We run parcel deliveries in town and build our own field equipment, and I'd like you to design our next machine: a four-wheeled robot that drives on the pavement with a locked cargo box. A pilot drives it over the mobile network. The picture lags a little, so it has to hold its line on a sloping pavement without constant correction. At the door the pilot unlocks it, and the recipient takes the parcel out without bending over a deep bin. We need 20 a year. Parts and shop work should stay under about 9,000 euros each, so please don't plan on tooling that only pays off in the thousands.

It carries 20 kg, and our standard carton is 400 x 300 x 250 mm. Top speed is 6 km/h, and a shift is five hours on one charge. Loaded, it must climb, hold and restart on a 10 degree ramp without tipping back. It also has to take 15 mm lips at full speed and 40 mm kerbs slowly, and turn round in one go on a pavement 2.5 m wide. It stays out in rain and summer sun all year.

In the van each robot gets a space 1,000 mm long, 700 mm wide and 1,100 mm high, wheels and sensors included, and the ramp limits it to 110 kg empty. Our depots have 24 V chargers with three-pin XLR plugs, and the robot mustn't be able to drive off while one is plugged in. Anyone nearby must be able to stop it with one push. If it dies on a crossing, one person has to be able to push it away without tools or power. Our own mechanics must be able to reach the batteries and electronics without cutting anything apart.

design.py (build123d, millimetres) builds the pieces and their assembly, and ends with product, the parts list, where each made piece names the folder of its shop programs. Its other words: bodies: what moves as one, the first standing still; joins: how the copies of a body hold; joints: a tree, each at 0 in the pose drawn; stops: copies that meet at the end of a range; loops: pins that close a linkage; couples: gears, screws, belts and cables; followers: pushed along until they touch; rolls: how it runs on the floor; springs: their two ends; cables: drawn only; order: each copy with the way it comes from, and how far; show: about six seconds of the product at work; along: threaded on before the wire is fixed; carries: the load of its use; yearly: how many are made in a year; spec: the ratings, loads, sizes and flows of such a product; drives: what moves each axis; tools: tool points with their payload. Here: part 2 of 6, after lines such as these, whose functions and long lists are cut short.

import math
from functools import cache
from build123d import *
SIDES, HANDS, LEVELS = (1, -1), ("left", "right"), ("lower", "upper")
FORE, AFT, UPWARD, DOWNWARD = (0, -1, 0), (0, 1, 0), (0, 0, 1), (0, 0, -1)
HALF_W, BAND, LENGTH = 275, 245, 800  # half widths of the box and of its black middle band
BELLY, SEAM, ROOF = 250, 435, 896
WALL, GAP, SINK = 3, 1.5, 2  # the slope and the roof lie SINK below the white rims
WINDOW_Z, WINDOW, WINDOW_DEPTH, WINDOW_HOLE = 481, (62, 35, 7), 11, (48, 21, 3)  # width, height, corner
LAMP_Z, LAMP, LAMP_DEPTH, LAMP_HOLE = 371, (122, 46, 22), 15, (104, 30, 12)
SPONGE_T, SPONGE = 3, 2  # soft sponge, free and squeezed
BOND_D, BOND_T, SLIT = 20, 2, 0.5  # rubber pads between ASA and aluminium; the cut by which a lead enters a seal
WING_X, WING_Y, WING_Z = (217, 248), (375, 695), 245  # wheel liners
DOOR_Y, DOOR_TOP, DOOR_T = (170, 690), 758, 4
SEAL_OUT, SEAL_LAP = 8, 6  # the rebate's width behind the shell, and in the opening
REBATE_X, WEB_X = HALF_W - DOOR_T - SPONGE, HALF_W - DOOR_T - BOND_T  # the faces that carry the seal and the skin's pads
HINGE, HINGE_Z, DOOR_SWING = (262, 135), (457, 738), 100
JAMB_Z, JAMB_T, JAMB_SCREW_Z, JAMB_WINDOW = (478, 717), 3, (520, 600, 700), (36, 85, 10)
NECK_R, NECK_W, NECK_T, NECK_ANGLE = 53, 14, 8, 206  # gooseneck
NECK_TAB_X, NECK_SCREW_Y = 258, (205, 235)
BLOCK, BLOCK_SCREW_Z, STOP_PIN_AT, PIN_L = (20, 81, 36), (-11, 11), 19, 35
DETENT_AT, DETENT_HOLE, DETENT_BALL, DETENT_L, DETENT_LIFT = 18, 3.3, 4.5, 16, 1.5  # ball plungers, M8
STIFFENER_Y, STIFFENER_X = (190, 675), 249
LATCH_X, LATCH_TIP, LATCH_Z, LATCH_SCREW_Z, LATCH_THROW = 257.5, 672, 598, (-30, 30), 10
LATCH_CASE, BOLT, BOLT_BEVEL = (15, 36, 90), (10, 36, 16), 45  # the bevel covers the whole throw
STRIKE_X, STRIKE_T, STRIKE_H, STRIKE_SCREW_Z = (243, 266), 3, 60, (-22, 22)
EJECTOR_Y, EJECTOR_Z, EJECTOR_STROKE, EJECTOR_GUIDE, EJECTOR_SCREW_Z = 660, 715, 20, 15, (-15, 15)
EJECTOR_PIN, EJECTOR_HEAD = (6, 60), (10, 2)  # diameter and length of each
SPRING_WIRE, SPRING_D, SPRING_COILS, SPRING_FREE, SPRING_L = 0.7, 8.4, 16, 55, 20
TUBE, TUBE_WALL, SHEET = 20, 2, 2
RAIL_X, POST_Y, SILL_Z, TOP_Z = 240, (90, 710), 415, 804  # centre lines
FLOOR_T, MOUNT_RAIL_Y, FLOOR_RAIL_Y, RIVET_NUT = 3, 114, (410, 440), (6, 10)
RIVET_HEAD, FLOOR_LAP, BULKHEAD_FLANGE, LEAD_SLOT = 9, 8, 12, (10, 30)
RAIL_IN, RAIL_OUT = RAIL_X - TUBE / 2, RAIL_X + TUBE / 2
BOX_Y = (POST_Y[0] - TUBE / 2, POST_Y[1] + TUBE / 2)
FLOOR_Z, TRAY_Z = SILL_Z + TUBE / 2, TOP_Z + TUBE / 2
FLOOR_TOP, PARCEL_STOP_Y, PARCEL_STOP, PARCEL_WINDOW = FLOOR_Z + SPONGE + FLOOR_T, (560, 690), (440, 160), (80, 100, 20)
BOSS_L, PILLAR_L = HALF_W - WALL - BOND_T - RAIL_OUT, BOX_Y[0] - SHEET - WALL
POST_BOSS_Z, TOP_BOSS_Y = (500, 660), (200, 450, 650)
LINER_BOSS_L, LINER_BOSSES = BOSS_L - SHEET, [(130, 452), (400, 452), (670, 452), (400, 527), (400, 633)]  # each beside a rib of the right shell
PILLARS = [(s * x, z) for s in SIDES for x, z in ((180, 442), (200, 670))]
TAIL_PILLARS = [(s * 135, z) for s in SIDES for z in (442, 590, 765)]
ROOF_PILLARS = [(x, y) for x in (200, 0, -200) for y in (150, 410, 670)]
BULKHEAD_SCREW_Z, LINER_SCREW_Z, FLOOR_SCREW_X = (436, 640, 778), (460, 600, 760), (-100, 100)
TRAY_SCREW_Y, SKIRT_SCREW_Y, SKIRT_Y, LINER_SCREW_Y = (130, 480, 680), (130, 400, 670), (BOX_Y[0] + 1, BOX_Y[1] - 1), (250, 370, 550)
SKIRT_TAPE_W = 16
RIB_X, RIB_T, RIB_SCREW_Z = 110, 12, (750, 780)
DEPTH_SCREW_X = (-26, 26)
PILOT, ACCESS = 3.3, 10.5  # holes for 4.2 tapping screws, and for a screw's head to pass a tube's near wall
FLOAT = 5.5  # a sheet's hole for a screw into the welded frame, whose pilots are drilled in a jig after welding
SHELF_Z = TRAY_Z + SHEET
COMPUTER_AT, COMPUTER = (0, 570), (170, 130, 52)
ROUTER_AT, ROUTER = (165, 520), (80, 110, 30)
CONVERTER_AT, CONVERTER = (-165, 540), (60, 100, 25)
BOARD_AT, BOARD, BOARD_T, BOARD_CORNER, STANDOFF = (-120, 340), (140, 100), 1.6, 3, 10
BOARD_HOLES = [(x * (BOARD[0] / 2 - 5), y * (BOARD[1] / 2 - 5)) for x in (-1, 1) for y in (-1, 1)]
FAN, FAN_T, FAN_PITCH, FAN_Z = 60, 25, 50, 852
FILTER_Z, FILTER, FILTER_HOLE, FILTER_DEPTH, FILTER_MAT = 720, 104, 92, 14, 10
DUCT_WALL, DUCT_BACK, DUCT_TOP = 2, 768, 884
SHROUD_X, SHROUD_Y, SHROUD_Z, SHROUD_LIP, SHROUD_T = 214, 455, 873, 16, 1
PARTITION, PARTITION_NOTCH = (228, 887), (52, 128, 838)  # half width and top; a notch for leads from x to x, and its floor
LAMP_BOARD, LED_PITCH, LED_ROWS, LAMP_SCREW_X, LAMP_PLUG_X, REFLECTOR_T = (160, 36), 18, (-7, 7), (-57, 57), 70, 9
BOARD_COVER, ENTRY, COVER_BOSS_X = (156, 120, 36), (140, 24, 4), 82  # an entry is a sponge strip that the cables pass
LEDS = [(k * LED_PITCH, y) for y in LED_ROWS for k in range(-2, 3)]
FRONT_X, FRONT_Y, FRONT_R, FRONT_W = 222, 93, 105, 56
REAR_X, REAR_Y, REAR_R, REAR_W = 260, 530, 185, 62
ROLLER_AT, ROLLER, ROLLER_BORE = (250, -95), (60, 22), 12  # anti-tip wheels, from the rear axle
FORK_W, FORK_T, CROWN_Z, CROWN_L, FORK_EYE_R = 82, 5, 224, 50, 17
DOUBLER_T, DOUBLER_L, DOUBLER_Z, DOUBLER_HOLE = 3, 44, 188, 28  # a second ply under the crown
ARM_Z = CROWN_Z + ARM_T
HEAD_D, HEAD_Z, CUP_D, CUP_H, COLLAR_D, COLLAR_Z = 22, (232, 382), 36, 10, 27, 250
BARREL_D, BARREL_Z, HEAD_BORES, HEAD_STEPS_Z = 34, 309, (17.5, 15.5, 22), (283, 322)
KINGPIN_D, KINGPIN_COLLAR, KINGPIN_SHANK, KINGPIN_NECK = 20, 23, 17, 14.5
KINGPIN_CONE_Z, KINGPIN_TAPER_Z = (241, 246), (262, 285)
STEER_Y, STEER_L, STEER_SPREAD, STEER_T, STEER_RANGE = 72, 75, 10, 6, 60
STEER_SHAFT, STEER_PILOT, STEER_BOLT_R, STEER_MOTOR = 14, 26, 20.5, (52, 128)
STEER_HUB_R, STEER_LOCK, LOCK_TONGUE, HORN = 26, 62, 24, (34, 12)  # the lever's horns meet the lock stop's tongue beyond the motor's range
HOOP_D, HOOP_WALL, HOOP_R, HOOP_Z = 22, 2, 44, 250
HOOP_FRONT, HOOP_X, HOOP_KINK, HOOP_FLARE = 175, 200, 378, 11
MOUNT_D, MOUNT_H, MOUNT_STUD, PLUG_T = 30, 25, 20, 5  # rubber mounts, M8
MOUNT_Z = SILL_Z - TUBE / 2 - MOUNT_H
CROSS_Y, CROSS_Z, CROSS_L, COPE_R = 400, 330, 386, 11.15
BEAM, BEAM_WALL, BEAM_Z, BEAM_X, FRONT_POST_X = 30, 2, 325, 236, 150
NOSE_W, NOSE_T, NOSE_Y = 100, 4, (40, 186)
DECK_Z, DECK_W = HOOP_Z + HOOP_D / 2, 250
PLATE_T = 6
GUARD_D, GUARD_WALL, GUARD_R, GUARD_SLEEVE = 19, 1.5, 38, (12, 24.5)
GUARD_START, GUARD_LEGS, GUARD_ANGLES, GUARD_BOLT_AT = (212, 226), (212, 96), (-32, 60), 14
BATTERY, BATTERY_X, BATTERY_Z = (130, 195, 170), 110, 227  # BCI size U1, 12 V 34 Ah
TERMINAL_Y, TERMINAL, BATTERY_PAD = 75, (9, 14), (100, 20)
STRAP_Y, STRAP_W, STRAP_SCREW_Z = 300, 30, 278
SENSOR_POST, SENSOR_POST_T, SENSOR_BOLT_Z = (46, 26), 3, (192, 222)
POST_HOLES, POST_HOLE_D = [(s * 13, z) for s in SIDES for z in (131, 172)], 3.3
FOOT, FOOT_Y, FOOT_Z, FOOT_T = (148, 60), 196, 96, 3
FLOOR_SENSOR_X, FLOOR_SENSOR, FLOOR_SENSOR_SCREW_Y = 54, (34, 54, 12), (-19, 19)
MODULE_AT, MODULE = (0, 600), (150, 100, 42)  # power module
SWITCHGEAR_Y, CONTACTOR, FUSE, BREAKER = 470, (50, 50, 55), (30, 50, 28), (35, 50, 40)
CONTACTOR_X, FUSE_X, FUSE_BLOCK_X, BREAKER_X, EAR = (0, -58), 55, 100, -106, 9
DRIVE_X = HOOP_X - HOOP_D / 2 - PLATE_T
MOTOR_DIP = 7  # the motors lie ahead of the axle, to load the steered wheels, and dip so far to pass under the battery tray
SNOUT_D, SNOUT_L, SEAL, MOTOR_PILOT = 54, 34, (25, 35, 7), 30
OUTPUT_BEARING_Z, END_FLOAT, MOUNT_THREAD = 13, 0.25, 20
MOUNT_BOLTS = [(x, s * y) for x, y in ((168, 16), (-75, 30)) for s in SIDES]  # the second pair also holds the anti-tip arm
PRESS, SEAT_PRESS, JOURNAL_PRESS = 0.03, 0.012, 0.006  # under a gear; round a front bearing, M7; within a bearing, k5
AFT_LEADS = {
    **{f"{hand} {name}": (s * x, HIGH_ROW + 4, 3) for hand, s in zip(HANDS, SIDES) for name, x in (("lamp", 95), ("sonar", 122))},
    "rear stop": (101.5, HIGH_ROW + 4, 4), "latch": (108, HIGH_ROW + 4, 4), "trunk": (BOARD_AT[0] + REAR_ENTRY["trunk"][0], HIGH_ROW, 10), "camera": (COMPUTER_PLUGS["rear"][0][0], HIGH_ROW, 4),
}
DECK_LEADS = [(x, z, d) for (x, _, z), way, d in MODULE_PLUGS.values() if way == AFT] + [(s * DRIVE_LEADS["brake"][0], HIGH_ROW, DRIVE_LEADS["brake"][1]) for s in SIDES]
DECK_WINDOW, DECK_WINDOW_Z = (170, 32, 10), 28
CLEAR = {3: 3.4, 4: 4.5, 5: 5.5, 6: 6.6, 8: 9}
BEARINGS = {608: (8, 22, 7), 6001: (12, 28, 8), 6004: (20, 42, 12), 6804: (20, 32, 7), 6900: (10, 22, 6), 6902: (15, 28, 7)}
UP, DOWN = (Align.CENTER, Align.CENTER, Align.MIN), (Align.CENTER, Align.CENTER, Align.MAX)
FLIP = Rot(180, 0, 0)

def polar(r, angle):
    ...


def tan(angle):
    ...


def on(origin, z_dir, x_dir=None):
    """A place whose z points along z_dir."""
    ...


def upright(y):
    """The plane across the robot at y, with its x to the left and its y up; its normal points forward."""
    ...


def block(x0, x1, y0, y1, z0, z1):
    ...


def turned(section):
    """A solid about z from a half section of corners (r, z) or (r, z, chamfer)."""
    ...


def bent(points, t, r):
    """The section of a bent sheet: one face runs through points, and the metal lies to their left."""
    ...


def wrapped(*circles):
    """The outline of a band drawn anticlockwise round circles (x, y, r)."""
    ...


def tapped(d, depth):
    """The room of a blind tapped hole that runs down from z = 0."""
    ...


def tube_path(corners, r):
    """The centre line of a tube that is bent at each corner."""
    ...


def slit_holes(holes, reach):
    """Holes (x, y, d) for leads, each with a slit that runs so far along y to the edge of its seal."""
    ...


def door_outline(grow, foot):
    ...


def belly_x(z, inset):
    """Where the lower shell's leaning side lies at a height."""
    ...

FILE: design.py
def pane(size, lap):
    with BuildPart() as glass:
        with BuildSketch():
            RectangleRounded(size[0] + 2 * lap, size[1] + 2 * lap, size[2] + lap)
        extrude(amount=2)
    return glass.part


def make_window():
    return pane(WINDOW_HOLE, 4)


def make_lamp_lens():
    return pane(LAMP_HOLE, 4)


def make_reflector():
    """Ten cups in two rows; the board lies on z = 0, the lens on top."""
    with BuildPart() as reflector:
        with BuildSketch():
            RectangleRounded(2 * LAMP_SCREW_X[1] + 8, LAMP_BOARD[1], 6)
        extrude(amount=REFLECTOR_T)
        with Locations(*LEDS):
            Cone(4, 6.5, REFLECTOR_T, align=UP, mode=Mode.SUBTRACT)
        with Locations(*((x, 0) for x in LAMP_SCREW_X)):
            Cylinder(1.15, REFLECTOR_T, align=UP, mode=Mode.SUBTRACT)
    return reflector.part


def bare_board(size, holes):
    with BuildPart() as board:
        with BuildSketch():
            RectangleRounded(*size, BOARD_CORNER)
            with Locations(*holes):
                Circle(1.6, mode=Mode.SUBTRACT)
        extrude(amount=BOARD_T)
    return board.part


def make_lamp_board():
    return bare_board(LAMP_BOARD, [(x, 0) for x in LAMP_SCREW_X])


def make_safety_board():
    return bare_board(BOARD, BOARD_HOLES)


def stud_section(length):
    """A post that is bonded to a cover by its flange, and takes an M5 screw at z = 0."""
    return [(0, 0), (6, 0, 0.5), (6, length - 2.5), (10, length - 2.5), (10, length), (0, length)]


def bonded_post(length):
    with BuildPart() as post:
        add(turned(stud_section(length)))
        with Locations(FLIP):
            add(tapped(5, 12), mode=Mode.SUBTRACT)
    return post.part


def make_boss():
    return bonded_post(BOSS_L)


def make_pillar():
    return bonded_post(PILLAR_L)


def make_liner_boss():
    return bonded_post(LINER_BOSS_L)


def make_bond_pad():
    """Takes up the heat movement between ASA and aluminium: 30 K shear it by 0.7 with 70 N."""
    with BuildPart() as pad:
        Cylinder(BOND_D / 2, BOND_T, align=UP)
    return pad.part


def make_wheel_liner():
    """Keeps a rear tyre's spray off the power deck and the floor; its middle lies at y = 0."""
    (inner, outer), top = WING_X, SILL_Z - TUBE / 2 - SHEET
    with BuildPart() as wing:
        with BuildSketch(Plane.XZ):
            add(bent([(outer, top), (inner, top), (inner, WING_Z)], WALL, WALL))
        extrude(amount=(WING_Y[1] - WING_Y[0]) / 2, both=True)
        fillet(wing.edges().filter_by(Axis.X).group_by(Axis.Z)[0], 30)
        with Locations(*((RAIL_X, y - sum(WING_Y) / 2, top) for y in SKIRT_SCREW_Y[1:])):
            Hole(FLOAT / 2, WALL)
    return wing.part


# ================================================================ Door
def make_door_skin():
    with BuildPart() as skin:
        with BuildSketch(Plane.YZ.offset(HALF_W)):
            add(door_outline(-GAP, SEAM + 1))
        extrude(amount=-DOOR_T)
    return skin.part


def door_border(x, t, outer, inner):
    """A flat border of the door's opening that lies outward of x, between two of its outlines."""
    with BuildPart() as border:
        with BuildSketch(Plane.YZ.offset(x)):
            add(door_outline(*outer))
            add(door_outline(*inner), mode=Mode.SUBTRACT)
        extrude(amount=t)
    return border.part


def make_door_spacer():  # sets the rebate back from the shell
    return door_border(REBATE_X, WALL, (SEAL_OUT, SEAM + 0.5), (0, SEAM))


def make_door_rebate():  # backs the seal above and at both sides
    return door_border(REBATE_X - WALL, WALL, (SEAL_OUT, SEAM + SEAL_LAP + 0.5), (-SEAL_LAP, SEAM))


def make_door_sill():  # backs the seal below
    with BuildPart() as sill:
        with BuildSketch(upright(DOOR_Y[1] + SEAL_OUT)):
            add(bent([(RAIL_X, FLOOR_Z), (REBATE_X, FLOOR_Z), (REBATE_X, SEAM + SEAL_LAP)], SHEET, SHEET))
        extrude(amount=DOOR_Y[1] - DOOR_Y[0] + 2 * SEAL_OUT)
    return sill.part


def make_door_lintel():  # carries the rebate under the top rail, so that the seal's push passes the shell by
    x, top = REBATE_X - WALL, TOP_Z - TUBE / 2
    with BuildPart() as lintel:
        with BuildSketch(upright(DOOR_Y[1] + SEAL_OUT)):
            add(bent([(x, DOOR_TOP - SEAL_LAP), (x, top), (RAIL_X, top)], SHEET, SHEET))
        extrude(amount=DOOR_Y[1] - DOOR_Y[0] + 2 * SEAL_OUT - 1)
    return lintel.part


def make_door_jamb():  # carries the rebate from the hinge post, between the hinges
    x, y, back, (low, high) = REBATE_X - WALL, POST_Y[0] + TUBE / 2, DOOR_Y[0] + SEAL_LAP, JAMB_Z
    with BuildPart() as jamb:
        with BuildSketch(Plane.XY.offset(low)):
            add(bent([(RAIL_IN, y), (x, y), (x, back)], JAMB_T, JAMB_T))
        extrude(amount=high - low)
        with Locations(*(on((RAIL_X, y + JAMB_T, z), AFT) for z in JAMB_SCREW_Z)):
            Hole(FLOAT / 2, JAMB_T)
        with BuildSketch(Plane.YZ.offset(x)), Locations(((y + back) / 2, (low + high) / 2)), GridLocations(1, JAMB_WINDOW[1] + 25, 1, 2):
            RectangleRounded(*JAMB_WINDOW)
        extrude(amount=-JAMB_T, mode=Mode.SUBTRACT)
    return jamb.part


def make_door_seal():
    """A closed ring that sticks to the rebate and the sill by its back; the door squeezes it by a third with 74 N."""
    return door_border(REBATE_X, SPONGE_T, (-0.5, SEAM + 0.5), (-SEAL_LAP, SEAM + SEAL_LAP))


STIFFENER_Z = (HINGE_Z[0] + NECK_T / 2, HINGE_Z[1] - NECK_T / 2)
DOOR_PADS = [(STIFFENER_Y[0] + 25 + k * (STIFFENER_Y[1] - STIFFENER_Y[0] - 50) / 3, z) for k in range(4) for z in (STIFFENER_Z[0] + 20, STIFFENER_Z[1] - 20)]
DOOR_PADS += [(y, LATCH_Z) for y in (STIFFENER_Y[0] + 25, STIFFENER_Y[1] - 25)]
STRIKE_SCREWS = [(LATCH_X - 2, LATCH_Z + z) for z in STRIKE_SCREW_Z]


def make_door_stiffener():
    web, (front, back), (low, high) = WEB_X, STIFFENER_Y, STIFFENER_Z
    with BuildPart() as tray:
        with BuildSketch(upright(front)):
            add(bent([(STIFFENER_X, low), (web, low), (web, high), (STIFFENER_X, high)], SHEET, SHEET))
        extrude(amount=front - back + 3 * SHEET)
        with BuildSketch(Plane.XY.offset(low + 3 * SHEET)):
            add(bent([(web, front), (web, back), (STIFFENER_X, back)], SHEET, SHEET))
        extrude(amount=high - low - 6 * SHEET)
        with Locations(*((NECK_TAB_X, y, high) for y in NECK_SCREW_Y)):
            Hole(CLEAR[4] / 2, high - low)
        with BuildSketch(upright(back)):
            with Locations((STIFFENER_X, LATCH_Z)):  # room for the bolt's tip
                RectangleRounded(2 * (BOLT[0] + 1), BOLT[2] + 8, 2)
            with Locations(*STRIKE_SCREWS):
                Circle(CLEAR[4] / 2)
        extrude(amount=SHEET, mode=Mode.SUBTRACT)
        with BuildSketch(Plane.YZ.offset(web)), Locations(((front + back) / 2, (low + high) / 2)):
            RectangleRounded(back - front - 100, high - low - 80, 30)
        extrude(amount=-SHEET, mode=Mode.SUBTRACT)
    return tray.part


def make_strike_plate():
    """Rides up the bolt's bevel, and then bears on its flat side; its eye bears 2.5 of sag either way."""
    with BuildPart() as strike:
        with BuildSketch(upright(STIFFENER_Y[1])):
            with Locations((sum(STRIKE_X) / 2, LATCH_Z)):
                RectangleRounded(STRIKE_X[1] - STRIKE_X[0], STRIKE_H, 4)
            with Locations((LATCH_X - 0.1, LATCH_Z)):
                RectangleRounded(BOLT[0], BOLT[2] + 5, 1.5, mode=Mode.SUBTRACT)
            with Locations(*STRIKE_SCREWS):
                Circle(2, mode=Mode.SUBTRACT)
        extrude(amount=-STRIKE_T)
    return strike.part


def make_hinge_arm():
    """A gooseneck that reaches round the edge of the side shell; its pin is the z axis."""
    tab_x = NECK_TAB_X - HINGE[0]
    with BuildPart() as arm:
        with BuildSketch():
            SlotArc(Edge.make_circle(NECK_R, start_angle=95, end_angle=NECK_ANGLE), NECK_W)
            SlotCenterPoint(polar(NECK_R / 2, NECK_ANGLE), (0, 0), NECK_W)
            SlotCenterPoint((tab_x, (NECK_R + NECK_SCREW_Y[1] - HINGE[1] + 3) / 2), (tab_x, NECK_R + 1), NECK_W)
            Circle(2.55, mode=Mode.SUBTRACT)
            with Locations(polar(DETENT_AT, NECK_ANGLE)):
                Circle(DETENT_HOLE / 2, mode=Mode.SUBTRACT)
            with Locations(*((tab_x, y - HINGE[1]) for y in NECK_SCREW_Y)):
                Circle(2, mode=Mode.SUBTRACT)
        extrude(amount=NECK_T / 2, both=True)
    return arm.part


STOP_PIN = polar(STOP_PIN_AT, NECK_ANGLE - DOOR_SWING) + polar(NECK_W / 2 + 2, NECK_ANGLE - DOOR_SWING - 90)
DETENT, DETENT_Z = polar(DETENT_AT, NECK_ANGLE - DOOR_SWING), NECK_T / 2 + 0.7
BLOCK_CORNER, BLOCK_SLOT, BLOCK_SLOT_Y = (RAIL_OUT - HINGE[0], BOX_Y[0] - HINGE[1]), NECK_T + 0.4, -21


def make_hinge_block():
    (x, y), (width, length, height) = BLOCK_CORNER, BLOCK
    with BuildPart() as fork:
        add(block(x, x + width, y, y + length, -height / 2, height / 2))
        with BuildSketch(Plane.YZ.offset(x)), Locations((BLOCK_SLOT_Y + length / 2, 0)):
            SlotOverall(length, BLOCK_SLOT)
        extrude(amount=width, mode=Mode.SUBTRACT)
        Hole(2.5)
        with Locations(STOP_PIN):
            Hole(2)
        with Locations((DETENT.X, DETENT.Y, height / 2)):
            Hole(4, height / 2)
        with Locations(*(on((x + width, POST_Y[0] - HINGE[1], z), (1, 0, 0)) for z in BLOCK_SCREW_Z)):
            Hole(2.5, width)
    return fork.part


def make_detent():
    """A ball plunger, whose face is z = 0; two hold the open door with 1.9 N m, three times what a slope of 10 degrees asks."""
    r = DETENT_BALL / 2 + 0.05
    with BuildPart() as plunger:
        add(turned([(r - 0.16, 0), (4, 0, 0.6), (4, DETENT_L, 0.6), (0, DETENT_L), (0, DETENT_BALL), (r, DETENT_BALL), (r, 0.35)]))
        with BuildSketch(Plane.XY.offset(DETENT_L)):
            RegularPolygon(2, 6, major_radius=False)
        extrude(amount=-4, mode=Mode.SUBTRACT)
    return plunger.part


def make_detent_ball():
    with BuildPart() as ball:
        with Locations((0, 0, DETENT_BALL / 2 - DETENT_LIFT)):
            Sphere(DETENT_BALL / 2)
    return ball.part


BOLT_COLLAR = (BOLT[1] - 4, BOLT[2] + 6)  # where it begins, and its height


def make_latch():
    """A slam latch with a door switch: its own spring shoots the bolt to -y, and its motor or its cable only draws it."""
    (width, length, height), back = LATCH_CASE, BOX_Y[1] - LATCH_TIP
    with BuildPart() as case:
        add(block(-width / 2, width / 2, back - length, back, -height / 2, height / 2))
        fillet(case.edges().filter_by(Axis.X), 3)
        with BuildSketch(upright(0)):
            Rectangle(BOLT[0] + 0.2, BOLT[2] + 0.2)
        extrude(amount=-BOLT_COLLAR[0], mode=Mode.SUBTRACT)
        with BuildSketch(upright(BOLT_COLLAR[0])):
            Rectangle(BOLT[0] + 0.2, BOLT_COLLAR[1] + 0.2)
        extrude(amount=BOLT_COLLAR[0] - BOLT[1] - LATCH_THROW, mode=Mode.SUBTRACT)
        with Locations(*(on((-width / 2, POST_Y[1] - LATCH_TIP, z), (-1, 0, 0)) for z in LATCH_SCREW_Z)):
            Hole(2, 12)
    return case.part


def make_latch_bolt():  # bevelled on the side that the closing door meets
    width, length, height = BOLT
    with BuildPart() as bolt:
        with BuildSketch():
            Polygon((-width / 2, 0), (width / 2, width * tan(BOLT_BEVEL)), (width / 2, length), (-width / 2, length), align=None)
        extrude(amount=height / 2, both=True)
        add(block(-width / 2, width / 2, BOLT_COLLAR[0], length, -BOLT_COLLAR[1] / 2, BOLT_COLLAR[1] / 2))
    return bolt.part


def make_ejector_block():
    """Reaches from the latch post to behind the door, and guides the ejector's pin."""
    post = POST_Y[1] - TUBE / 2
    with BuildPart() as guide:
        with BuildSketch(Plane.YZ.offset(RAIL_IN)):
            add(wrapped((EJECTOR_Y, EJECTOR_Z, 7), (post, EJECTOR_Z, 9)))
        extrude(amount=EJECTOR_GUIDE)
        split(bisect_by=upright(post))
        with BuildSketch(upright(post)), Locations((RAIL_X, EJECTOR_Z)):
            RectangleRounded(TUBE, 2 * EJECTOR_SCREW_Z[1] + 14, 4)
            with Locations(*((0, z) for z in EJECTOR_SCREW_Z)):
                Circle(CLEAR[4] / 2, mode=Mode.SUBTRACT)
        extrude(amount=5)
        with Locations(on((RAIL_IN, EJECTOR_Y, EJECTOR_Z), (-1, 0, 0))):
            Hole(EJECTOR_PIN[0] / 2 + 0.25, EJECTOR_GUIDE)
    return guide.part


CLIP, CLIP_AT = (5, 11, 0.7), SPRING_L + EJECTOR_GUIDE + EJECTOR_STROKE  # DIN 6799: groove, outside, thickness; its place under the pin's head


def make_ejector_pin():
    """Pushes the unlatched door out by a finger's width; its head bears on z = 0."""
    (r, length), (head_r, head), groove = (EJECTOR_PIN[0] / 2, EJECTOR_PIN[1]), (EJECTOR_HEAD[0] / 2, EJECTOR_HEAD[1]), CLIP[0] / 2
    low, high = -CLIP_AT - CLIP[2] - 0.04, -CLIP_AT
    return turned([(0, -length), (r, -length, 0.6), (r, low), (groove, low), (groove, high), (r, high), (r, 0), (head_r, 0), (head_r, head, 0.6), (0, head)])


def make_ejector_spring():  # 10 N behind the shut door and 4 N at the end of its stroke; a slope of 10 degrees asks 1.3 N
    return round_tube(SPRING_D, SPRING_D - 2 * SPRING_WIRE, SPRING_L)


# ================================================================ Box frame
# Square tubes along z from 0. Each hole is where along it, the axis that it runs along, and its diameter through both walls;
# a second diameter opens the wall on the minus side, for a screw's head, a sleeve or a rivet nut.
SILL_L, CROSS_RAIL_L, POST_L = BOX_Y[1] - BOX_Y[0], 2 * RAIL_IN, TOP_Z - SILL_Z - TUBE
BULKHEAD_HOLES = [(z - FLOOR_Z, "Y", PILOT) for z in BULKHEAD_SCREW_Z] + [(z - FLOOR_Z, "X", CLEAR[5], ACCESS) for z in POST_BOSS_Z]
RIVET_HOLES = [(RAIL_IN + x, "Y", 0, RIVET_NUT[0]) for x in FLOOR_SCREW_X]
BOX_TUBES = {
    "Sill rail": (SILL_L, [(y - BOX_Y[0], "Y", PILOT) for y in SKIRT_SCREW_Y] + [(y - BOX_Y[0], "X", PILOT) for y in LINER_SCREW_Y]),
    "Top rail": (SILL_L, [(y - BOX_Y[0], "Y", PILOT) for y in TRAY_SCREW_Y] + [(y - BOX_Y[0], "X", CLEAR[5], ACCESS) for y in TOP_BOSS_Y]),
    "Cross rail": (CROSS_RAIL_L, []),
    "Floor rail": (CROSS_RAIL_L, RIVET_HOLES),
    "Front mount rail": (CROSS_RAIL_L, RIVET_HOLES + [(RAIL_IN + s * FRONT_POST_X, "Y", CLEAR[8], 12.2) for s in (1, -1)]),
    "Rear mount rail": (CROSS_RAIL_L, RIVET_HOLES + [(RAIL_IN + s * HOOP_X, "Y", CLEAR[8], 12.2) for s in (1, -1)]),
    "Hinge post": (POST_L, BULKHEAD_HOLES + [(z + dz - FLOOR_Z, "X", CLEAR[5], ACCESS) for z in HINGE_Z for dz in BLOCK_SCREW_Z] + [(z - FLOOR_Z, "Y", PILOT) for z in JAMB_SCREW_Z]),
    "Latch post": (POST_L, BULKHEAD_HOLES + [(LATCH_Z + dz - FLOOR_Z, "X", CLEAR[4], ACCESS) for dz in LATCH_SCREW_Z] + [(EJECTOR_Z + dz - FLOOR_Z, "Y", PILOT) for dz in EJECTOR_SCREW_Z]),
    "Liner post": (POST_L, BULKHEAD_HOLES + [(z - FLOOR_Z, "X", PILOT) for z in LINER_SCREW_Z]),
}


def make_box_tube(name):
    length, holes = BOX_TUBES[name]
    with BuildPart() as tube:
        with BuildSketch():
            Rectangle(TUBE, TUBE)
            Rectangle(TUBE - 2 * TUBE_WALL, TUBE - 2 * TUBE_WALL, mode=Mode.SUBTRACT)
        extrude(amount=length)
        for at, axis, d, *wider in holes:
            with Locations(on((0, 0, at), (1, 0, 0) if axis == "X" else (0, 1, 0))):
                if d:
                    Cylinder(d / 2, 2 * TUBE, mode=Mode.SUBTRACT)
                if wider:
                    Cylinder(wider[0] / 2, TUBE, align=DOWN, mode=Mode.SUBTRACT)
    return tube.part


MOUNTS = [(s * x, y) for x, y in ((FRONT_POST_X, MOUNT_RAIL_Y), (HOOP_X, POST_Y[1])) for s in (1, -1)]

FLOOR_SCREWS = [(x, y) for y in (MOUNT_RAIL_Y, *FLOOR_RAIL_Y, POST_Y[1]) for x in FLOOR_SCREW_X]
FLOOR_JOINT = sum(FLOOR_RAIL_Y) / 2


def floor_outline(front, back, screw_hole):
    """Laps both sills, and passes round the posts and the box screws."""
    with BuildSketch() as outline:
        with Locations((0, (front + back) / 2)):
            RectangleRounded(2 * (RAIL_IN + FLOOR_LAP), back - front - 2, 2)
        with Locations(*((s * RAIL_X, y) for s in SIDES for y in POST_Y)):
            RectangleRounded(TUBE + 3, TUBE + 3, 2, mode=Mode.SUBTRACT)
        with Locations(*MOUNTS[:2]):
            Circle(8.5, mode=Mode.SUBTRACT)
        with Locations(*((x, y + 8.5) for x, y in MOUNTS[2:])):
            SlotOverall(34, 17, rotation=90, mode=Mode.SUBTRACT)
        with Locations(*FLOOR_SCREWS):
            Circle(screw_hole / 2, mode=Mode.SUBTRACT)
    return outline.sketch


def make_floor_seal():
    """Lies on the sills and the rails under every edge of both floors, which squeeze it down to the rivet nuts' heads."""
    rails = [(MOUNT_RAIL_Y, FLOOR_RAIL_Y[0]), (FLOOR_RAIL_Y[1], POST_Y[1])]
    with BuildPart() as seal:
        with BuildSketch(Plane.XY.offset(FLOOR_Z)):
            add(floor_outline(*BOX_Y, RIVET_HEAD + 0.5))
            for front, back in rails:
                with Locations((0, (front + back) / 2)):
                    RectangleRounded(2 * RAIL_IN, back - front - TUBE - 8, 20, mode=Mode.SUBTRACT)
        extrude(amount=SPONGE_T)
    return seal.part


def floor_panel(front, back):
    """Comes out through the door."""
    with BuildPart() as floor:
        with BuildSketch(Plane.XY.offset(FLOOR_Z + SPONGE)):
            add(floor_outline(front, back, FLOAT))
        extrude(amount=FLOOR_T)
    return floor.part


def make_front_floor():  # over the batteries
    return floor_panel(BOX_Y[0], FLOOR_JOINT)


def make_rear_floor():  # over the fuses and the power module
    return floor_panel(FLOOR_JOINT, BOX_Y[1])


def make_parcel_stop():
    """Is welded on the rear floor. It keeps the load ahead of the rear axle on a climb, and so keeps weight on the steered wheels."""
    (front, back), (width, height) = PARCEL_STOP_Y, PARCEL_STOP
    x, top = width / 2, FLOOR_TOP + height
    with BuildPart() as stop:
        with BuildSketch(Plane.XY.offset(FLOOR_TOP)):
            add(bent([(-x, back), (-x, front), (x, front), (x, back)], SHEET, SHEET))
        extrude(amount=height)
        with BuildSketch(Plane.YZ):
            Polygon((front + 15, top), (back, FLOOR_TOP + 15), (back, top), align=None)
        extrude(amount=x, both=True, mode=Mode.SUBTRACT)
        with BuildSketch(upright(front)), Locations((0, FLOOR_TOP + height / 2)), GridLocations(PARCEL_WINDOW[0] + 22, 1, 4, 1):
            RectangleRounded(*PARCEL_WINDOW)
        extrude(amount=-SHEET, mode=Mode.SUBTRACT)
    return stop.part


BULKHEAD_SCREWS = [(s * RAIL_X, z) for s in (1, -1) for z in BULKHEAD_SCREW_Z]
RIB_SCREWS = [(s * RIB_X, z) for s in (1, -1) for z in RIB_SCREW_Z]
LINER_SCREWS = [(y, z) for y in POST_Y for z in LINER_SCREW_Z] + [(y, SILL_Z) for y in LINER_SCREW_Y]
BOSSES = [(y, z) for y in POST_Y for z in POST_BOSS_Z] + [(y, TOP_Z) for y in TOP_BOSS_Y]
FLANGE_X, LEAD_X = HALF_W - WALL - SPONGE, RAIL_OUT + LEAD_SLOT[0] / 2 + 1


def bulkhead(y, way, pillars, holes=()):
    """Closes one end of the bay; on the door's side it reaches the shell with a flange that points along way."""
    low = SILL_Z - TUBE / 2
    with BuildPart() as wall:
        with BuildSketch(Plane.XY.offset(low)):
            add(bent([(-RAIL_OUT, y), (FLANGE_X, y), (FLANGE_X, y + way * BULKHEAD_FLANGE)][::way], SHEET, SHEET))
        extrude(amount=TRAY_Z - low)
        add(block(FLANGE_X - 3 * SHEET, HALF_W, 0, LENGTH, low, low + 6), mode=Mode.SUBTRACT)  # drains the skirt rail
        with BuildSketch(upright(y)):
            with Locations(*BULKHEAD_SCREWS, *pillars):
                Circle(FLOAT / 2)
            if holes:
                with Locations(*holes):
                    Circle(CLEAR[4] / 2)
        extrude(amount=-way * SHEET, mode=Mode.SUBTRACT)
    return wall.part


def make_front_bulkhead():
    return bulkhead(BOX_Y[0], -1, PILLARS, RIB_SCREWS + [(x, WINDOW_Z) for x in DEPTH_SCREW_X])


def make_rear_bulkhead():
    with BuildPart() as wall:
        add(bulkhead(BOX_Y[1], 1, TAIL_PILLARS))
        with BuildSketch(upright(BOX_Y[1])), Locations((LEAD_X, LATCH_Z)):  # passes the latch's plug and cable; the latch covers it
            RectangleRounded(*LEAD_SLOT, 2)
        extrude(amount=-SHEET, mode=Mode.SUBTRACT)
    return wall.part


def make_side_seal():
    """Sticks to a bulkhead's flange; the left shell squeezes it by a third."""
    with BuildPart() as seal:
        with BuildSketch():
            RectangleRounded(BULKHEAD_FLANGE - 2 * SHEET, TRAY_Z - SEAM - 2, 1)
        extrude(amount=SPONGE_T)
    return seal.part


def make_liner():
    """Closes the bay's right side; it lies on the sill, the posts and the top rail."""
    low = SILL_Z - TUBE / 2 + 1
    with BuildPart() as liner:
        with BuildSketch(Plane.YZ.offset(-RAIL_OUT)):
            with Locations((LENGTH / 2, (low + TRAY_Z) / 2)):
                RectangleRounded(SILL_L, TRAY_Z - low, 3)
            with Locations(*LINER_SCREWS, *LINER_BOSSES):
                Circle(FLOAT / 2, mode=Mode.SUBTRACT)
            with Locations(*BOSSES):
                Circle(7, mode=Mode.SUBTRACT)
        extrude(amount=-SHEET)
    return liner.part


def make_skirt_rail():
    """An angle that is taped inside the lower shell and screwed under the sill; its middle lies at y = 0."""
    low, high = SILL_Z - TUBE / 2 - SHEET, FLOOR_Z - 1
    with BuildPart() as rail:
        with BuildSketch(Plane.XZ):
            add(bent([(RAIL_IN + 2, low), (belly_x(low, WALL + BOND_T), low), (belly_x(high, WALL + BOND_T), high)], SHEET, SHEET))
        extrude(amount=(SKIRT_Y[1] - SKIRT_Y[0]) / 2, both=True)
        with Locations(*((RAIL_X, y - sum(SKIRT_Y) / 2, low + SHEET) for y in SKIRT_SCREW_Y)):
            Hole(FLOAT / 2, SHEET)
    return rail.part


def make_skirt_tape():
    """Takes up the heat movement between the lower shell and its rail."""
    with BuildPart() as tape:
        with BuildSketch():
            Rectangle(SKIRT_Y[1] - SKIRT_Y[0], SKIRT_TAPE_W)
        extrude(amount=BOND_T)
    return tape.part


def feet(size):
    """Two tapped holes under a unit, on a diagonal."""
    return [(s * (size[0] / 2 - 10), s * (size[1] / 2 - 10)) for s in (1, -1)]

UNIT_SCREWS = [(x + dx, y + dy) for (x, y), size in ((COMPUTER_AT, COMPUTER), (ROUTER_AT, ROUTER), (CONVERTER_AT, CONVERTER)) for dx, dy in feet(size)]
TRAY_SCREWS = [(s * RAIL_X, y) for s in (1, -1) for y in TRAY_SCREW_Y]
BOARD_COVER_SCREWS = [(BOARD_AT[0] + s * COVER_BOSS_X, BOARD_AT[1]) for s in SIDES]
FAN_SCREWS = [(x * FAN_PITCH / 2, y * FAN_PITCH / 2) for x in (-1, 1) for y in (-1, 1)]
FAN_Y = BOX_Y[1] + 3 * SHEET


def make_electronics_tray():
    """Its rear edge stands up, carries fan and air duct, and closes the shroud's end."""
    (half, top), (inner, outer, floor) = PARTITION, PARTITION_NOTCH
    with BuildPart() as tray:
        with BuildSketch(Plane.XY.offset(TRAY_Z)):
            with Locations((0, LENGTH / 2)):
                RectangleRounded(2 * RAIL_OUT, SILL_L, 3)
            with Locations(*UNIT_SCREWS, *BOARD_COVER_SCREWS):
                Circle(CLEAR[4] / 2, mode=Mode.SUBTRACT)
            with Locations(*TRAY_SCREWS, *ROOF_PILLARS):
                Circle(FLOAT / 2, mode=Mode.SUBTRACT)
            with Locations(BOARD_AT), Locations(*BOARD_HOLES):
                Circle(2.1, mode=Mode.SUBTRACT)
        extrude(amount=SHEET)
        with BuildSketch(Plane.YZ):
            add(bent([(BOX_Y[1], TRAY_Z), (FAN_Y, TRAY_Z), (FAN_Y, top)], SHEET, SHEET))
        extrude(amount=half, both=True)
        with BuildSketch(upright(FAN_Y)), Locations(*((s * (inner + outer) / 2, top) for s in SIDES)):
            RectangleRounded(outer - inner, 2 * (top - floor), 5)
        extrude(amount=SHEET, mode=Mode.SUBTRACT)
        with Locations(on((0, FAN_Y, FAN_Z), (0, 1, 0))):
            Hole(FAN / 2 - 4, SHEET)
            with Locations(*FAN_SCREWS):
                Hole(CLEAR[4] / 2, SHEET)
    return tray.part


def make_partition_seal():
    """Seals the shroud to the tray's rear edge, and closes both notches round the leads, which are pressed in from above."""
    (half, top), floor, low = PARTITION, PARTITION_NOTCH[2], SHELF_Z + SHEET
    with BuildPart() as seal:
        with BuildSketch(upright(FAN_Y - SHEET)):
            with Locations((0, (top + low) / 2)):
                RectangleRounded(2 * half, top - low, 2)
            with Locations((0, FAN_Z - FAN / 2)):
                RectangleRounded(FAN, 2 * FAN, 3, mode=Mode.SUBTRACT)
            add(slit_holes([(x, SHELF_Z + z, d) for x, z, d in AFT_LEADS.values()], top - floor), mode=Mode.SUBTRACT)
        extrude(amount=SPONGE_T)
    return seal.part


def make_shroud():
    """A bright tunnel over the units, which keeps the roof's heat off them and is open only at the front, where the air leaves.

    The fan blows 20 m3/h of filtered outside air through it: 45 W of the units and 14 W from a roof in full sun warm that by 9 K.
    """
    x, front, back, relief = SHROUD_X, SHROUD_Y, FAN_Y - SHEET - SPONGE, 3 * SHEET
    side = [(RAIL_OUT, SHELF_Z), (x, SHELF_Z), (x, SHROUD_Z)]
    with BuildPart() as shroud:
        with BuildSketch(upright(back)):
            add(bent([(-u, z) for u, z in side] + side[::-1], SHROUD_T, SHEET))
        extrude(amount=back - front - relief)
        with BuildSketch(Plane.YZ):
            add(bent([(front, SHROUD_Z - SHROUD_LIP), (front, SHROUD_Z), (back, SHROUD_Z)], SHROUD_T, SHEET))
        extrude(amount=x - relief, both=True)
        with BuildSketch(Plane.XY.offset(SHELF_Z)):
            with Locations((0, back)):
                RectangleRounded(FAN + 1, 2 * (FAN_T + 4), 2)
            with Locations(*(at for at in ROOF_PILLARS if at[1] > front)):
                Circle(BOND_D / 2 + 0.5)
            with Locations(*(at for at in TRAY_SCREWS if at[1] > front)):
                Circle(FLOAT / 2)
        extrude(amount=ROOF - SHELF_Z, mode=Mode.SUBTRACT)
    return shroud.part


def duct_body(inset):
    """The solid inside the air duct's skin; it leans on the rear bulkhead, and passes the rear panel's top rib."""
    wall, mouth, low, high = BOX_Y[1] + SHEET, LENGTH - WALL - SPONGE, FILTER_Z - FILTER / 2, FILTER_Z + FILTER / 2
    with BuildPart() as body:
        with BuildSketch(Plane.YZ):
            Polygon((wall, low), (mouth, low), (mouth, high), (DUCT_BACK, high), (DUCT_BACK, FAN_Z + 8), (FAN_Y + 16, DUCT_TOP), (FAN_Y, DUCT_TOP), (FAN_Y, TRAY_Z), (wall, TRAY_Z - 6), align=None)
            if inset:
                offset(amount=-inset, kind=Kind.INTERSECTION)
        extrude(amount=FILTER / 2 - inset, both=True)
    return body.part


def make_air_duct():
    """The fan's only way in: it leads up from the filter in the rear panel, so that drops fall out and drain."""
    with BuildPart() as duct:
        add(duct_body(0))
        add(duct_body(DUCT_WALL), mode=Mode.SUBTRACT)
        with BuildSketch(upright(LENGTH - WALL - SPONGE)), Locations((0, FILTER_Z)):
            RectangleRounded(FILTER_HOLE + 2, FILTER_HOLE + 2, 2)
        extrude(amount=DUCT_WALL, mode=Mode.SUBTRACT)
        with Locations(on((0, FAN_Y, FAN_Z), AFT)):
            Cylinder(FAN / 2 - 4, DUCT_WALL, align=UP, mode=Mode.SUBTRACT)
            with Locations(*FAN_SCREWS):
                Cylinder(5.5, 15, align=UP)
                Cylinder(PILOT / 2, 13, align=UP, mode=Mode.SUBTRACT)
        with Locations((0, DUCT_BACK, FILTER_Z - FILTER / 2 + DUCT_WALL)):
            Hole(1.5, DUCT_WALL)
    return duct.part


def make_duct_gasket():  # the rear panel squeezes it by a third
    with BuildPart() as gasket:
        with BuildSketch():
            RectangleRounded(FILTER, FILTER, 2)
            RectangleRounded(FILTER_HOLE + 2, FILTER_HOLE + 2, 2, mode=Mode.SUBTRACT)
        extrude(amount=SPONGE_T)
    return gasket.part


# ================================================================ Chassis
HOOP_CORNER_X = HOOP_X + (HOOP_KINK - HOOP_FRONT) * tan(HOOP_FLARE)
HOOP_SIDE = [(HOOP_X, POST_Y[1], MOUNT_Z - PLUG_T), (HOOP_X, POST_Y[1], HOOP_Z), (HOOP_X, HOOP_KINK, HOOP_Z), (HOOP_CORNER_X, HOOP_FRONT, HOOP_Z)]
HOOP_CORNERS = HOOP_SIDE + [(-x, y, z) for x, y, z in reversed(HOOP_SIDE)]


def bent_tube(corners, r, d, wall):
    path = tube_path(corners, r)
    with BuildPart() as tube:
        with BuildSketch(Plane(path @ 0, z_dir=path % 0)):
            Circle(d / 2)
            Circle(d / 2 - wall, mode=Mode.SUBTRACT)
        sweep(path=path)
    return tube.part


def make_frame_hoop():
    return bent_tube(HOOP_CORNERS, HOOP_R, HOOP_D, HOOP_WALL)


def make_cross_tube():
    """Along x, coped at both ends for tubes that run along z."""
    with BuildPart() as tube:
        with BuildSketch(Plane.YZ):
            Circle(HOOP_D / 2)
            Circle(HOOP_D / 2 - HOOP_WALL, mode=Mode.SUBTRACT)
        extrude(amount=CROSS_L / 2, both=True)
        with Locations((HOOP_X, 0), (-HOOP_X, 0)):
            Hole(COPE_R)
    return tube.part


def make_front_beam():
    with BuildPart() as beam:
        with BuildSketch(Plane.YZ):
            RectangleRounded(BEAM, BEAM, 3)
            RectangleRounded(BEAM - 2 * BEAM_WALL, BEAM - 2 * BEAM_WALL, 3 - BEAM_WALL, mode=Mode.SUBTRACT)
        extrude(amount=BEAM_X, both=True)
        with Locations(*((s * FRONT_X, FRONT_Y - MOUNT_RAIL_Y) for s in (1, -1))):
            Hole(BARREL_D / 2 + 0.1)
    return beam.part


def round_tube(d, bore, length):
    with BuildPart() as tube:
        Cylinder(d / 2, length, align=UP)
        Hole(bore / 2)
    return tube.part


def make_leg_stay():
    """A plate in y and z that takes a knock on a front wheel from the beam's end into the hoop."""
    (front, back), (low, top) = ((middle - BEAM / 2, middle + BEAM / 2) for middle in (MOUNT_RAIL_Y, BEAM_Z))
    with BuildPart() as stay:
        with BuildSketch(Plane.YZ):
            Polygon((front + 3, low), (back, low), (back, top), (back + 12, top), (HOOP_FRONT + 9, HOOP_Z + 20), (HOOP_FRONT + 9, HOOP_Z), (HOOP_FRONT - 18, HOOP_Z), align=None)
            with Locations((HOOP_FRONT, HOOP_Z)):
                Circle(COPE_R, mode=Mode.SUBTRACT)
        extrude(amount=PLATE_T / 2, both=True)
    return stay.part


FRONT_POST_L = MOUNT_Z - PLUG_T - BEAM_Z - BEAM / 2


def make_front_post():
    return round_tube(HOOP_D, HOOP_D - 2 * HOOP_WALL, FRONT_POST_L)


PLUG_SECTION = [(4, -10), (HOOP_D / 2 - HOOP_WALL - 0.2, -10, 1), (HOOP_D / 2 - HOOP_WALL - 0.2, 0), (MOUNT_D / 2, 0), (MOUNT_D / 2, PLUG_T, 0.5), (4, PLUG_T)]


def make_post_plug():  # tapped M8 for a rubber mount
    return turned(PLUG_SECTION)


STEER_BOLTS = [polar(STEER_BOLT_R, a) for a in (45, 135, 225, 315)]


def make_nose_bracket():
    """Joins the front beam to the hoop, and carries the steering motor."""
    top = BEAM_Z - BEAM / 2
    with BuildPart() as bracket:
        with BuildSketch(upright(NOSE_Y[1])):
            add(bent([(-NOSE_W / 2, top), (-NOSE_W / 2, DECK_Z), (NOSE_W / 2, DECK_Z), (NOSE_W / 2, top)], NOSE_T, NOSE_T))
        extrude(amount=NOSE_Y[1] - NOSE_Y[0])
        chamfer(bracket.edges().filter_by(Axis.X).group_by(Axis.Z)[-1], 12)
        with Locations((0, STEER_Y, DECK_Z + NOSE_T)):
            Hole(STEER_PILOT / 2 + 0.1, NOSE_T)
            with Locations(*STEER_BOLTS):
                Hole(CLEAR[5] / 2, NOSE_T)
    return bracket.part


def make_lock_stop():
    """Hangs under the nose bracket's front edge; its tongue ends the steering lever's swing both ways."""
    half, tongue, low = NOSE_W / 2 - 2 * NOSE_T, LOCK_TONGUE / 2, ARM_Z - STEER_T
    side = [(tongue, low), (tongue, ARM_Z + 4), (half, DECK_Z - 6), (half, DECK_Z)]
    with BuildPart() as stop:
        with BuildSketch(upright(NOSE_Y[0])):
            Polygon(*side, *((-x, z) for x, z in reversed(side)), align=None)
        extrude(amount=-NOSE_T)
    return stop.part


GUARD_X = DRIVE_X + PLATE_T + GUARD_SLEEVE[1] / 2
GUARD_KNEE = Vector(GUARD_START) + polar(GUARD_LEGS[0], GUARD_ANGLES[0])
GUARD_END = GUARD_KNEE + polar(GUARD_LEGS[1], GUARD_ANGLES[1])
GUARD_BOLTS = [Vector(GUARD_START) + polar(GUARD_BOLT_AT, GUARD_ANGLES[0]), GUARD_END - polar(GUARD_BOLT_AT, GUARD_ANGLES[1])]
GUARD_CORNERS = [(0, p.X, p.Y) for p in (Vector(GUARD_START), GUARD_KNEE, GUARD_END)]


def make_guard():
    """A skid ahead of each gear case."""
    with BuildPart() as guard:
        add(bent_tube(GUARD_CORNERS, GUARD_R, GUARD_D, GUARD_WALL))
        with Locations(*(on((0, p.X, p.Y), (1, 0, 0)) for p in GUARD_BOLTS)):
            Cylinder(GUARD_SLEEVE[0] / 2 + 0.1, 2 * GUARD_D, mode=Mode.SUBTRACT)
    return guard.part


def make_guard_sleeve():
    return turned(spacer_section(GUARD_SLEEVE[1], CLEAR[6], GUARD_SLEEVE[0]))


def make_guard_tab():
    """A plate in y and z that saddles the hoop's front."""
    bolt = GUARD_BOLTS[0]
    with BuildPart() as tab:
        with BuildSketch(Plane.YZ):
            add(wrapped((HOOP_FRONT + 8, HOOP_Z - 7, 13), (bolt.X, bolt.Y, 11)))
            with Locations((HOOP_FRONT, HOOP_Z)):
                Circle(COPE_R, mode=Mode.SUBTRACT)
            with Locations(bolt):
                Circle(3, mode=Mode.SUBTRACT)
        extrude(amount=PLATE_T)
    return tab.part


PLATE_GUARD_HOLE = (GUARD_BOLTS[1].X - REAR_Y, GUARD_BOLTS[1].Y - REAR_R)
PLATE_BOLTS = [Vector(bolt).rotate(Axis.Z, 180 + MOTOR_DIP) for bolt in MOUNT_BOLTS]  # aft of the axle, and above it
PLATE_WINDOWS = [(-64, 36, 22), (-134, -6, 17)]


def make_drive_plate():
    """Carries a drive unit, which is lifted into its slot; the axle is the z axis."""
    top = HOOP_Z + 10 - REAR_R
    with BuildPart() as plate:
        with BuildSketch() as outline:
            Polygon((-184, 6), (-178, -50), (-150, -50), (-60, -20), (44, -20), (64, -35), (92, -35), (92, top), (-108, top), (-108, 44), align=None)
            fillet(outline.vertices(), 8)
            with Locations((0, -SNOUT_D)):
                SlotOverall(3 * SNOUT_D + 0.3, SNOUT_D + 0.3, rotation=90, mode=Mode.SUBTRACT)
            for x, y, r in PLATE_WINDOWS:
                with Locations((x, y)):
                    Circle(r, mode=Mode.SUBTRACT)
            with Locations(*PLATE_BOLTS):
                Circle(CLEAR[8] / 2, mode=Mode.SUBTRACT)
            with Locations(PLATE_GUARD_HOLE):
                Circle(3, mode=Mode.SUBTRACT)
        extrude(amount=PLATE_T)
    return plate.part


def make_anti_tip_arm():
    """Is bolted on with a drive unit; the axle is the z axis. Its wheel stands 60 up, so it passes a kerb of 50 with a tyre that is 3 flat and 3.5 worn."""
    low, high = PLATE_BOLTS[2:]
    with BuildPart() as arm:
        with BuildSketch():
            add(wrapped((high.X, high.Y, 12), (low.X, low.Y, 14), (*ROLLER_AT, 14)))
            with Locations(low, high, ROLLER_AT):
                Circle(CLEAR[8] / 2 - 0.25, mode=Mode.SUBTRACT)
        extrude(amount=PLATE_T)
    return arm.part


ROLLER_SLEEVE_L = ROLLER[1] + 1


def make_anti_tip_wheel():
    r, width, bore = ROLLER[0] / 2, ROLLER[1], ROLLER_BORE / 2 + 0.1
    return turned([(bore, 0, 0.5), (11, 0), (13, 5), (r - 8, 5), (r - 6, 1), (r, 1, 3), (r, width - 1, 3), (r - 6, width - 1), (r - 8, width - 5), (13, width - 5), (11, width), (bore, width, 0.5)])


def make_anti_tip_sleeve():
    return turned(spacer_section(ROLLER_SLEEVE_L, outside=ROLLER_BORE))


TRAY_Y = (HOOP_FRONT + HOOP_D / 2, CROSS_Y - HOOP_D / 2)
TRAY_X = BATTERY_X + BATTERY[0] / 2 + SHEET + 0.5
BATTERY_Y, BATTERY_TOP = sum(TRAY_Y) / 2, BATTERY_Z + BATTERY[2]


def make_battery_tray():
    low, (front, back), relief = BATTERY_Z - SHEET, TRAY_Y, 3 * SHEET
    with BuildPart() as tray:
        with BuildSketch(upright(back - relief)):
            add(bent([(-TRAY_X, STRAP_SCREW_Z + 14), (-TRAY_X, low), (TRAY_X, low), (TRAY_X, STRAP_SCREW_Z + 14)], SHEET, SHEET))
        extrude(amount=back - front - 2 * relief)
        with BuildSketch(Plane.YZ):
            Polygon((front, low + 17), (STRAP_Y - STRAP_W / 2, low + 17), (STRAP_Y - STRAP_W / 2, ROOF), (front, ROOF), align=None)
            Polygon((STRAP_Y + STRAP_W / 2, low + 30), (back, low + 30), (back, ROOF), (STRAP_Y + STRAP_W / 2, ROOF), align=None)
        extrude(amount=TRAY_X, both=True, mode=Mode.SUBTRACT)
        with BuildSketch(Plane.YZ):
            add(bent([(front, HOOP_Z + 4), (front, low), (back, low), (back, HOOP_Z + 4)], SHEET, SHEET))
        extrude(amount=TRAY_X - relief - 6, both=True)
        with Locations(*((s * BATTERY_X, BATTERY_Y, BATTERY_Z) for s in (1, -1))):
            Hole(15, SHEET)
        with BuildSketch(Plane.YZ), Locations((STRAP_Y, STRAP_SCREW_Z)):
            Circle(4)
        extrude(amount=TRAY_X, both=True, mode=Mode.SUBTRACT)
    return tray.part


DIVIDER_X = BATTERY_X - BATTERY[0] / 2 - SPONGE


def make_battery_divider():
    x = DIVIDER_X
    with BuildPart() as divider:
        with BuildSketch(upright(BATTERY_Y)):
            add(bent([(-x, BATTERY_Z + 25), (-x, BATTERY_Z), (x, BATTERY_Z), (x, BATTERY_Z + 25)], SHEET, SHEET))
        extrude(amount=80, both=True)
    return divider.part


def make_battery_pad():
    with BuildPart() as pad:
        with BuildSketch():
            RectangleRounded(*BATTERY_PAD, 3)
        extrude(amount=SPONGE_T)
    return pad.part


def make_strap_pad():  # tapped M6
    with BuildPart() as pad:
        with BuildSketch():
            RectangleRounded(STRAP_W - 8, STRAP_W - 8, 3)
            Circle(3, mode=Mode.SUBTRACT)
        extrude(amount=PLATE_T)
    return pad.part


def make_battery_strap():
    x, top, low = TRAY_X + PLATE_T + SHEET, BATTERY_TOP + SPONGE + SHEET, STRAP_SCREW_Z - 12
    with BuildPart() as strap:
        with BuildSketch(upright(STRAP_Y)):
            add(bent([(x, low), (x, top), (-x, top), (-x, low)], SHEET, SHEET))
        extrude(amount=STRAP_W / 2, both=True)
        with BuildSketch(Plane.YZ), Locations((STRAP_Y, STRAP_SCREW_Z)):  # it is pressed down onto its pads, then screwed tight
            SlotOverall(CLEAR[6] + 5, CLEAR[6], rotation=90)
        extrude(amount=x, both=True, mode=Mode.SUBTRACT)
    return strap.part


def ears(at, size):
    """Where a unit on the deck is screwed down."""
    return [(at[0], at[1] + s * (size[1] / 2 + EAR)) for s in (1, -1)] if size[0] < 100 else [(at[0] + s * (size[0] / 2 + EAR), at[1]) for s in (1, -1)]


DECK_UNITS = {
    "Power module": ([MODULE_AT], MODULE),
    "Contactor": ([(x, SWITCHGEAR_Y) for x in CONTACTOR_X], CONTACTOR),
    **{name: ([(x, SWITCHGEAR_Y)], size) for name, x, size in (("Main fuse", FUSE_X, FUSE), ("Fuse block", FUSE_BLOCK_X, FUSE), ("Breaker", BREAKER_X, BREAKER))},
}
DECK_SCREWS = [spot for places, size in DECK_UNITS.values() for at in places for spot in ears(at, size)]


def make_power_deck():
    back = POST_Y[1] - HOOP_D / 2
    with BuildPart() as deck:
        with BuildSketch(Plane.YZ):
            add(bent([(CROSS_Y - 4, DECK_Z), (back, DECK_Z), (back, CROSS_Z + 4)], SHEET, SHEET))
        extrude(amount=DECK_W / 2, both=True)
        with BuildSketch(upright(back)), Locations((0, DECK_Z + SHEET + DECK_WINDOW_Z)):
            RectangleRounded(*DECK_WINDOW)
        extrude(amount=SHEET, mode=Mode.SUBTRACT)
        with Locations(*((x, y, DECK_Z + SHEET) for x, y in DECK_SCREWS)):
            Hole(1.75, SHEET)
    return deck.part


def make_cable_grommet():
    """Grips the leads of the drive units in the deck's window; it is slit, and goes over them from above."""
    with BuildPart() as grommet:
        with BuildSketch():
            RectangleRounded(DECK_WINDOW[0] + 12, DECK_WINDOW[1] + 12, DECK_WINDOW[2])
            add(slit_holes([(x, z - DECK_WINDOW_Z, d) for x, z, d in DECK_LEADS], -DECK_WINDOW[1]), mode=Mode.SUBTRACT)
        extrude(amount=4)
    return grommet.part


SENSOR_TAB_Y = HOOP_FRONT - PLATE_T / 2


def make_sensor_tab():
    low, high = SENSOR_BOLT_Z[0] - 12, HOOP_Z - HOOP_D / 2
    with BuildPart() as tab:
        with BuildSketch(upright(SENSOR_TAB_Y)) as outline:
            with Locations((0, (low + high) / 2)):
                Rectangle(30, high - low)
            fillet(outline.vertices().group_by(Axis.Y)[0], 4)
            with Locations(*((0, z) for z in SENSOR_BOLT_Z)):
                Circle(3, mode=Mode.SUBTRACT)
        extrude(amount=-PLATE_T)
    return tab.part


def make_sensor_post():
    x, front, low = SENSOR_POST[0] / 2, SENSOR_TAB_Y - SENSOR_POST_T, FOOT_Z + FOOT_T
    with BuildPart() as post:
        with BuildSketch(Plane.XY.offset(low)):
            add(bent([(-x, front + SENSOR_POST[1]), (-x, front), (x, front), (x, front + SENSOR_POST[1])], SENSOR_POST_T, SENSOR_POST_T))
        extrude(amount=SENSOR_BOLT_Z[1] + 10 - low)
        chamfer(post.edges().filter_by(Axis.X).group_by(Axis.Z)[-1].group_by(Axis.Y)[-1], 18)
        with BuildSketch(upright(front)):
            with Locations(*((0, z) for z in SENSOR_BOLT_Z)):
                Circle(CLEAR[6] / 2)
            with Locations((0, low + 32)):
                RectangleRounded(14, 44, 2)
            with Locations(*POST_HOLES):
                Circle(POST_HOLE_D / 2)
        extrude(amount=-SENSOR_POST_T, mode=Mode.SUBTRACT)
    return post.part


def make_sensor_foot():
    with BuildPart() as foot:
        with BuildSketch():
            RectangleRounded(*FOOT, 8)
            with Locations((FLOOR_SENSOR_X, 0), (-FLOOR_SENSOR_X, 0)):
                Circle(8, mode=Mode.SUBTRACT)
                with Locations(*((0, y) for y in FLOOR_SENSOR_SCREW_Y)):
                    Circle(CLEAR[4] / 2, mode=Mode.SUBTRACT)
        extrude(amount=FOOT_T)
    return foot.part


# ================================================================ Steering and front wheels
KINGPIN_SEAT, KINGPIN_TOP, KINGPIN_THREAD = HEAD_Z[0] + 1, HEAD_Z[1], 14
KINGPIN_SHOULDER = KINGPIN_TOP - BEARINGS[6001][2]
CUP_SEAT, BARREL_SEAT = ((BEARINGS[6804][1] - SEAT_PRESS) / 2, KINGPIN_SEAT + BEARINGS[6804][2]), (BEARINGS[6001][1] / 2, KINGPIN_SHOULDER - END_FLOAT)  # radius and floor


def head_section():
    """From the lower bearing's cup up the outside, and down the drilled bore."""
    (low, top), (cup, collar, waist, barrel) = HEAD_Z, (d / 2 for d in (CUP_D, COLLAR_D, HEAD_D, BARREL_D))
    (lower, middle, upper), cone = (d / 2 for d in HEAD_BORES), tan(31)
    outside = [(cup, low, 0.8), (cup, low + CUP_H), (collar, low + CUP_H + cup - collar), (collar, COLLAR_Z), (waist, COLLAR_Z + collar - waist), (waist, BARREL_Z - barrel + waist), (barrel, BARREL_Z), (barrel, top, 0.8)]
    above = [(BARREL_SEAT[0], top, 0.5), BARREL_SEAT, (upper, BARREL_SEAT[1]), (upper, HEAD_STEPS_Z[1]), (middle, HEAD_STEPS_Z[1] - (upper - middle) * cone)]
    below = [(middle, HEAD_STEPS_Z[0] + (lower - middle) * cone), (lower, HEAD_STEPS_Z[0]), (lower, KINGPIN_CONE_Z[1] + 1), (KINGPIN_D / 2 + 1, CUP_SEAT[1] + 1), (14, CUP_SEAT[1] + 1), (14, CUP_SEAT[1]), CUP_SEAT, (CUP_SEAT[0], low, 0.5)]
    return outside + above + below


def make_head_tube():
    """Turned in one with both bearing seats; the barrel above its waist is welded into the beam."""
    return turned(head_section())


KINGPIN_FOOT = CROWN_Z - FORK_T - DOUBLER_T
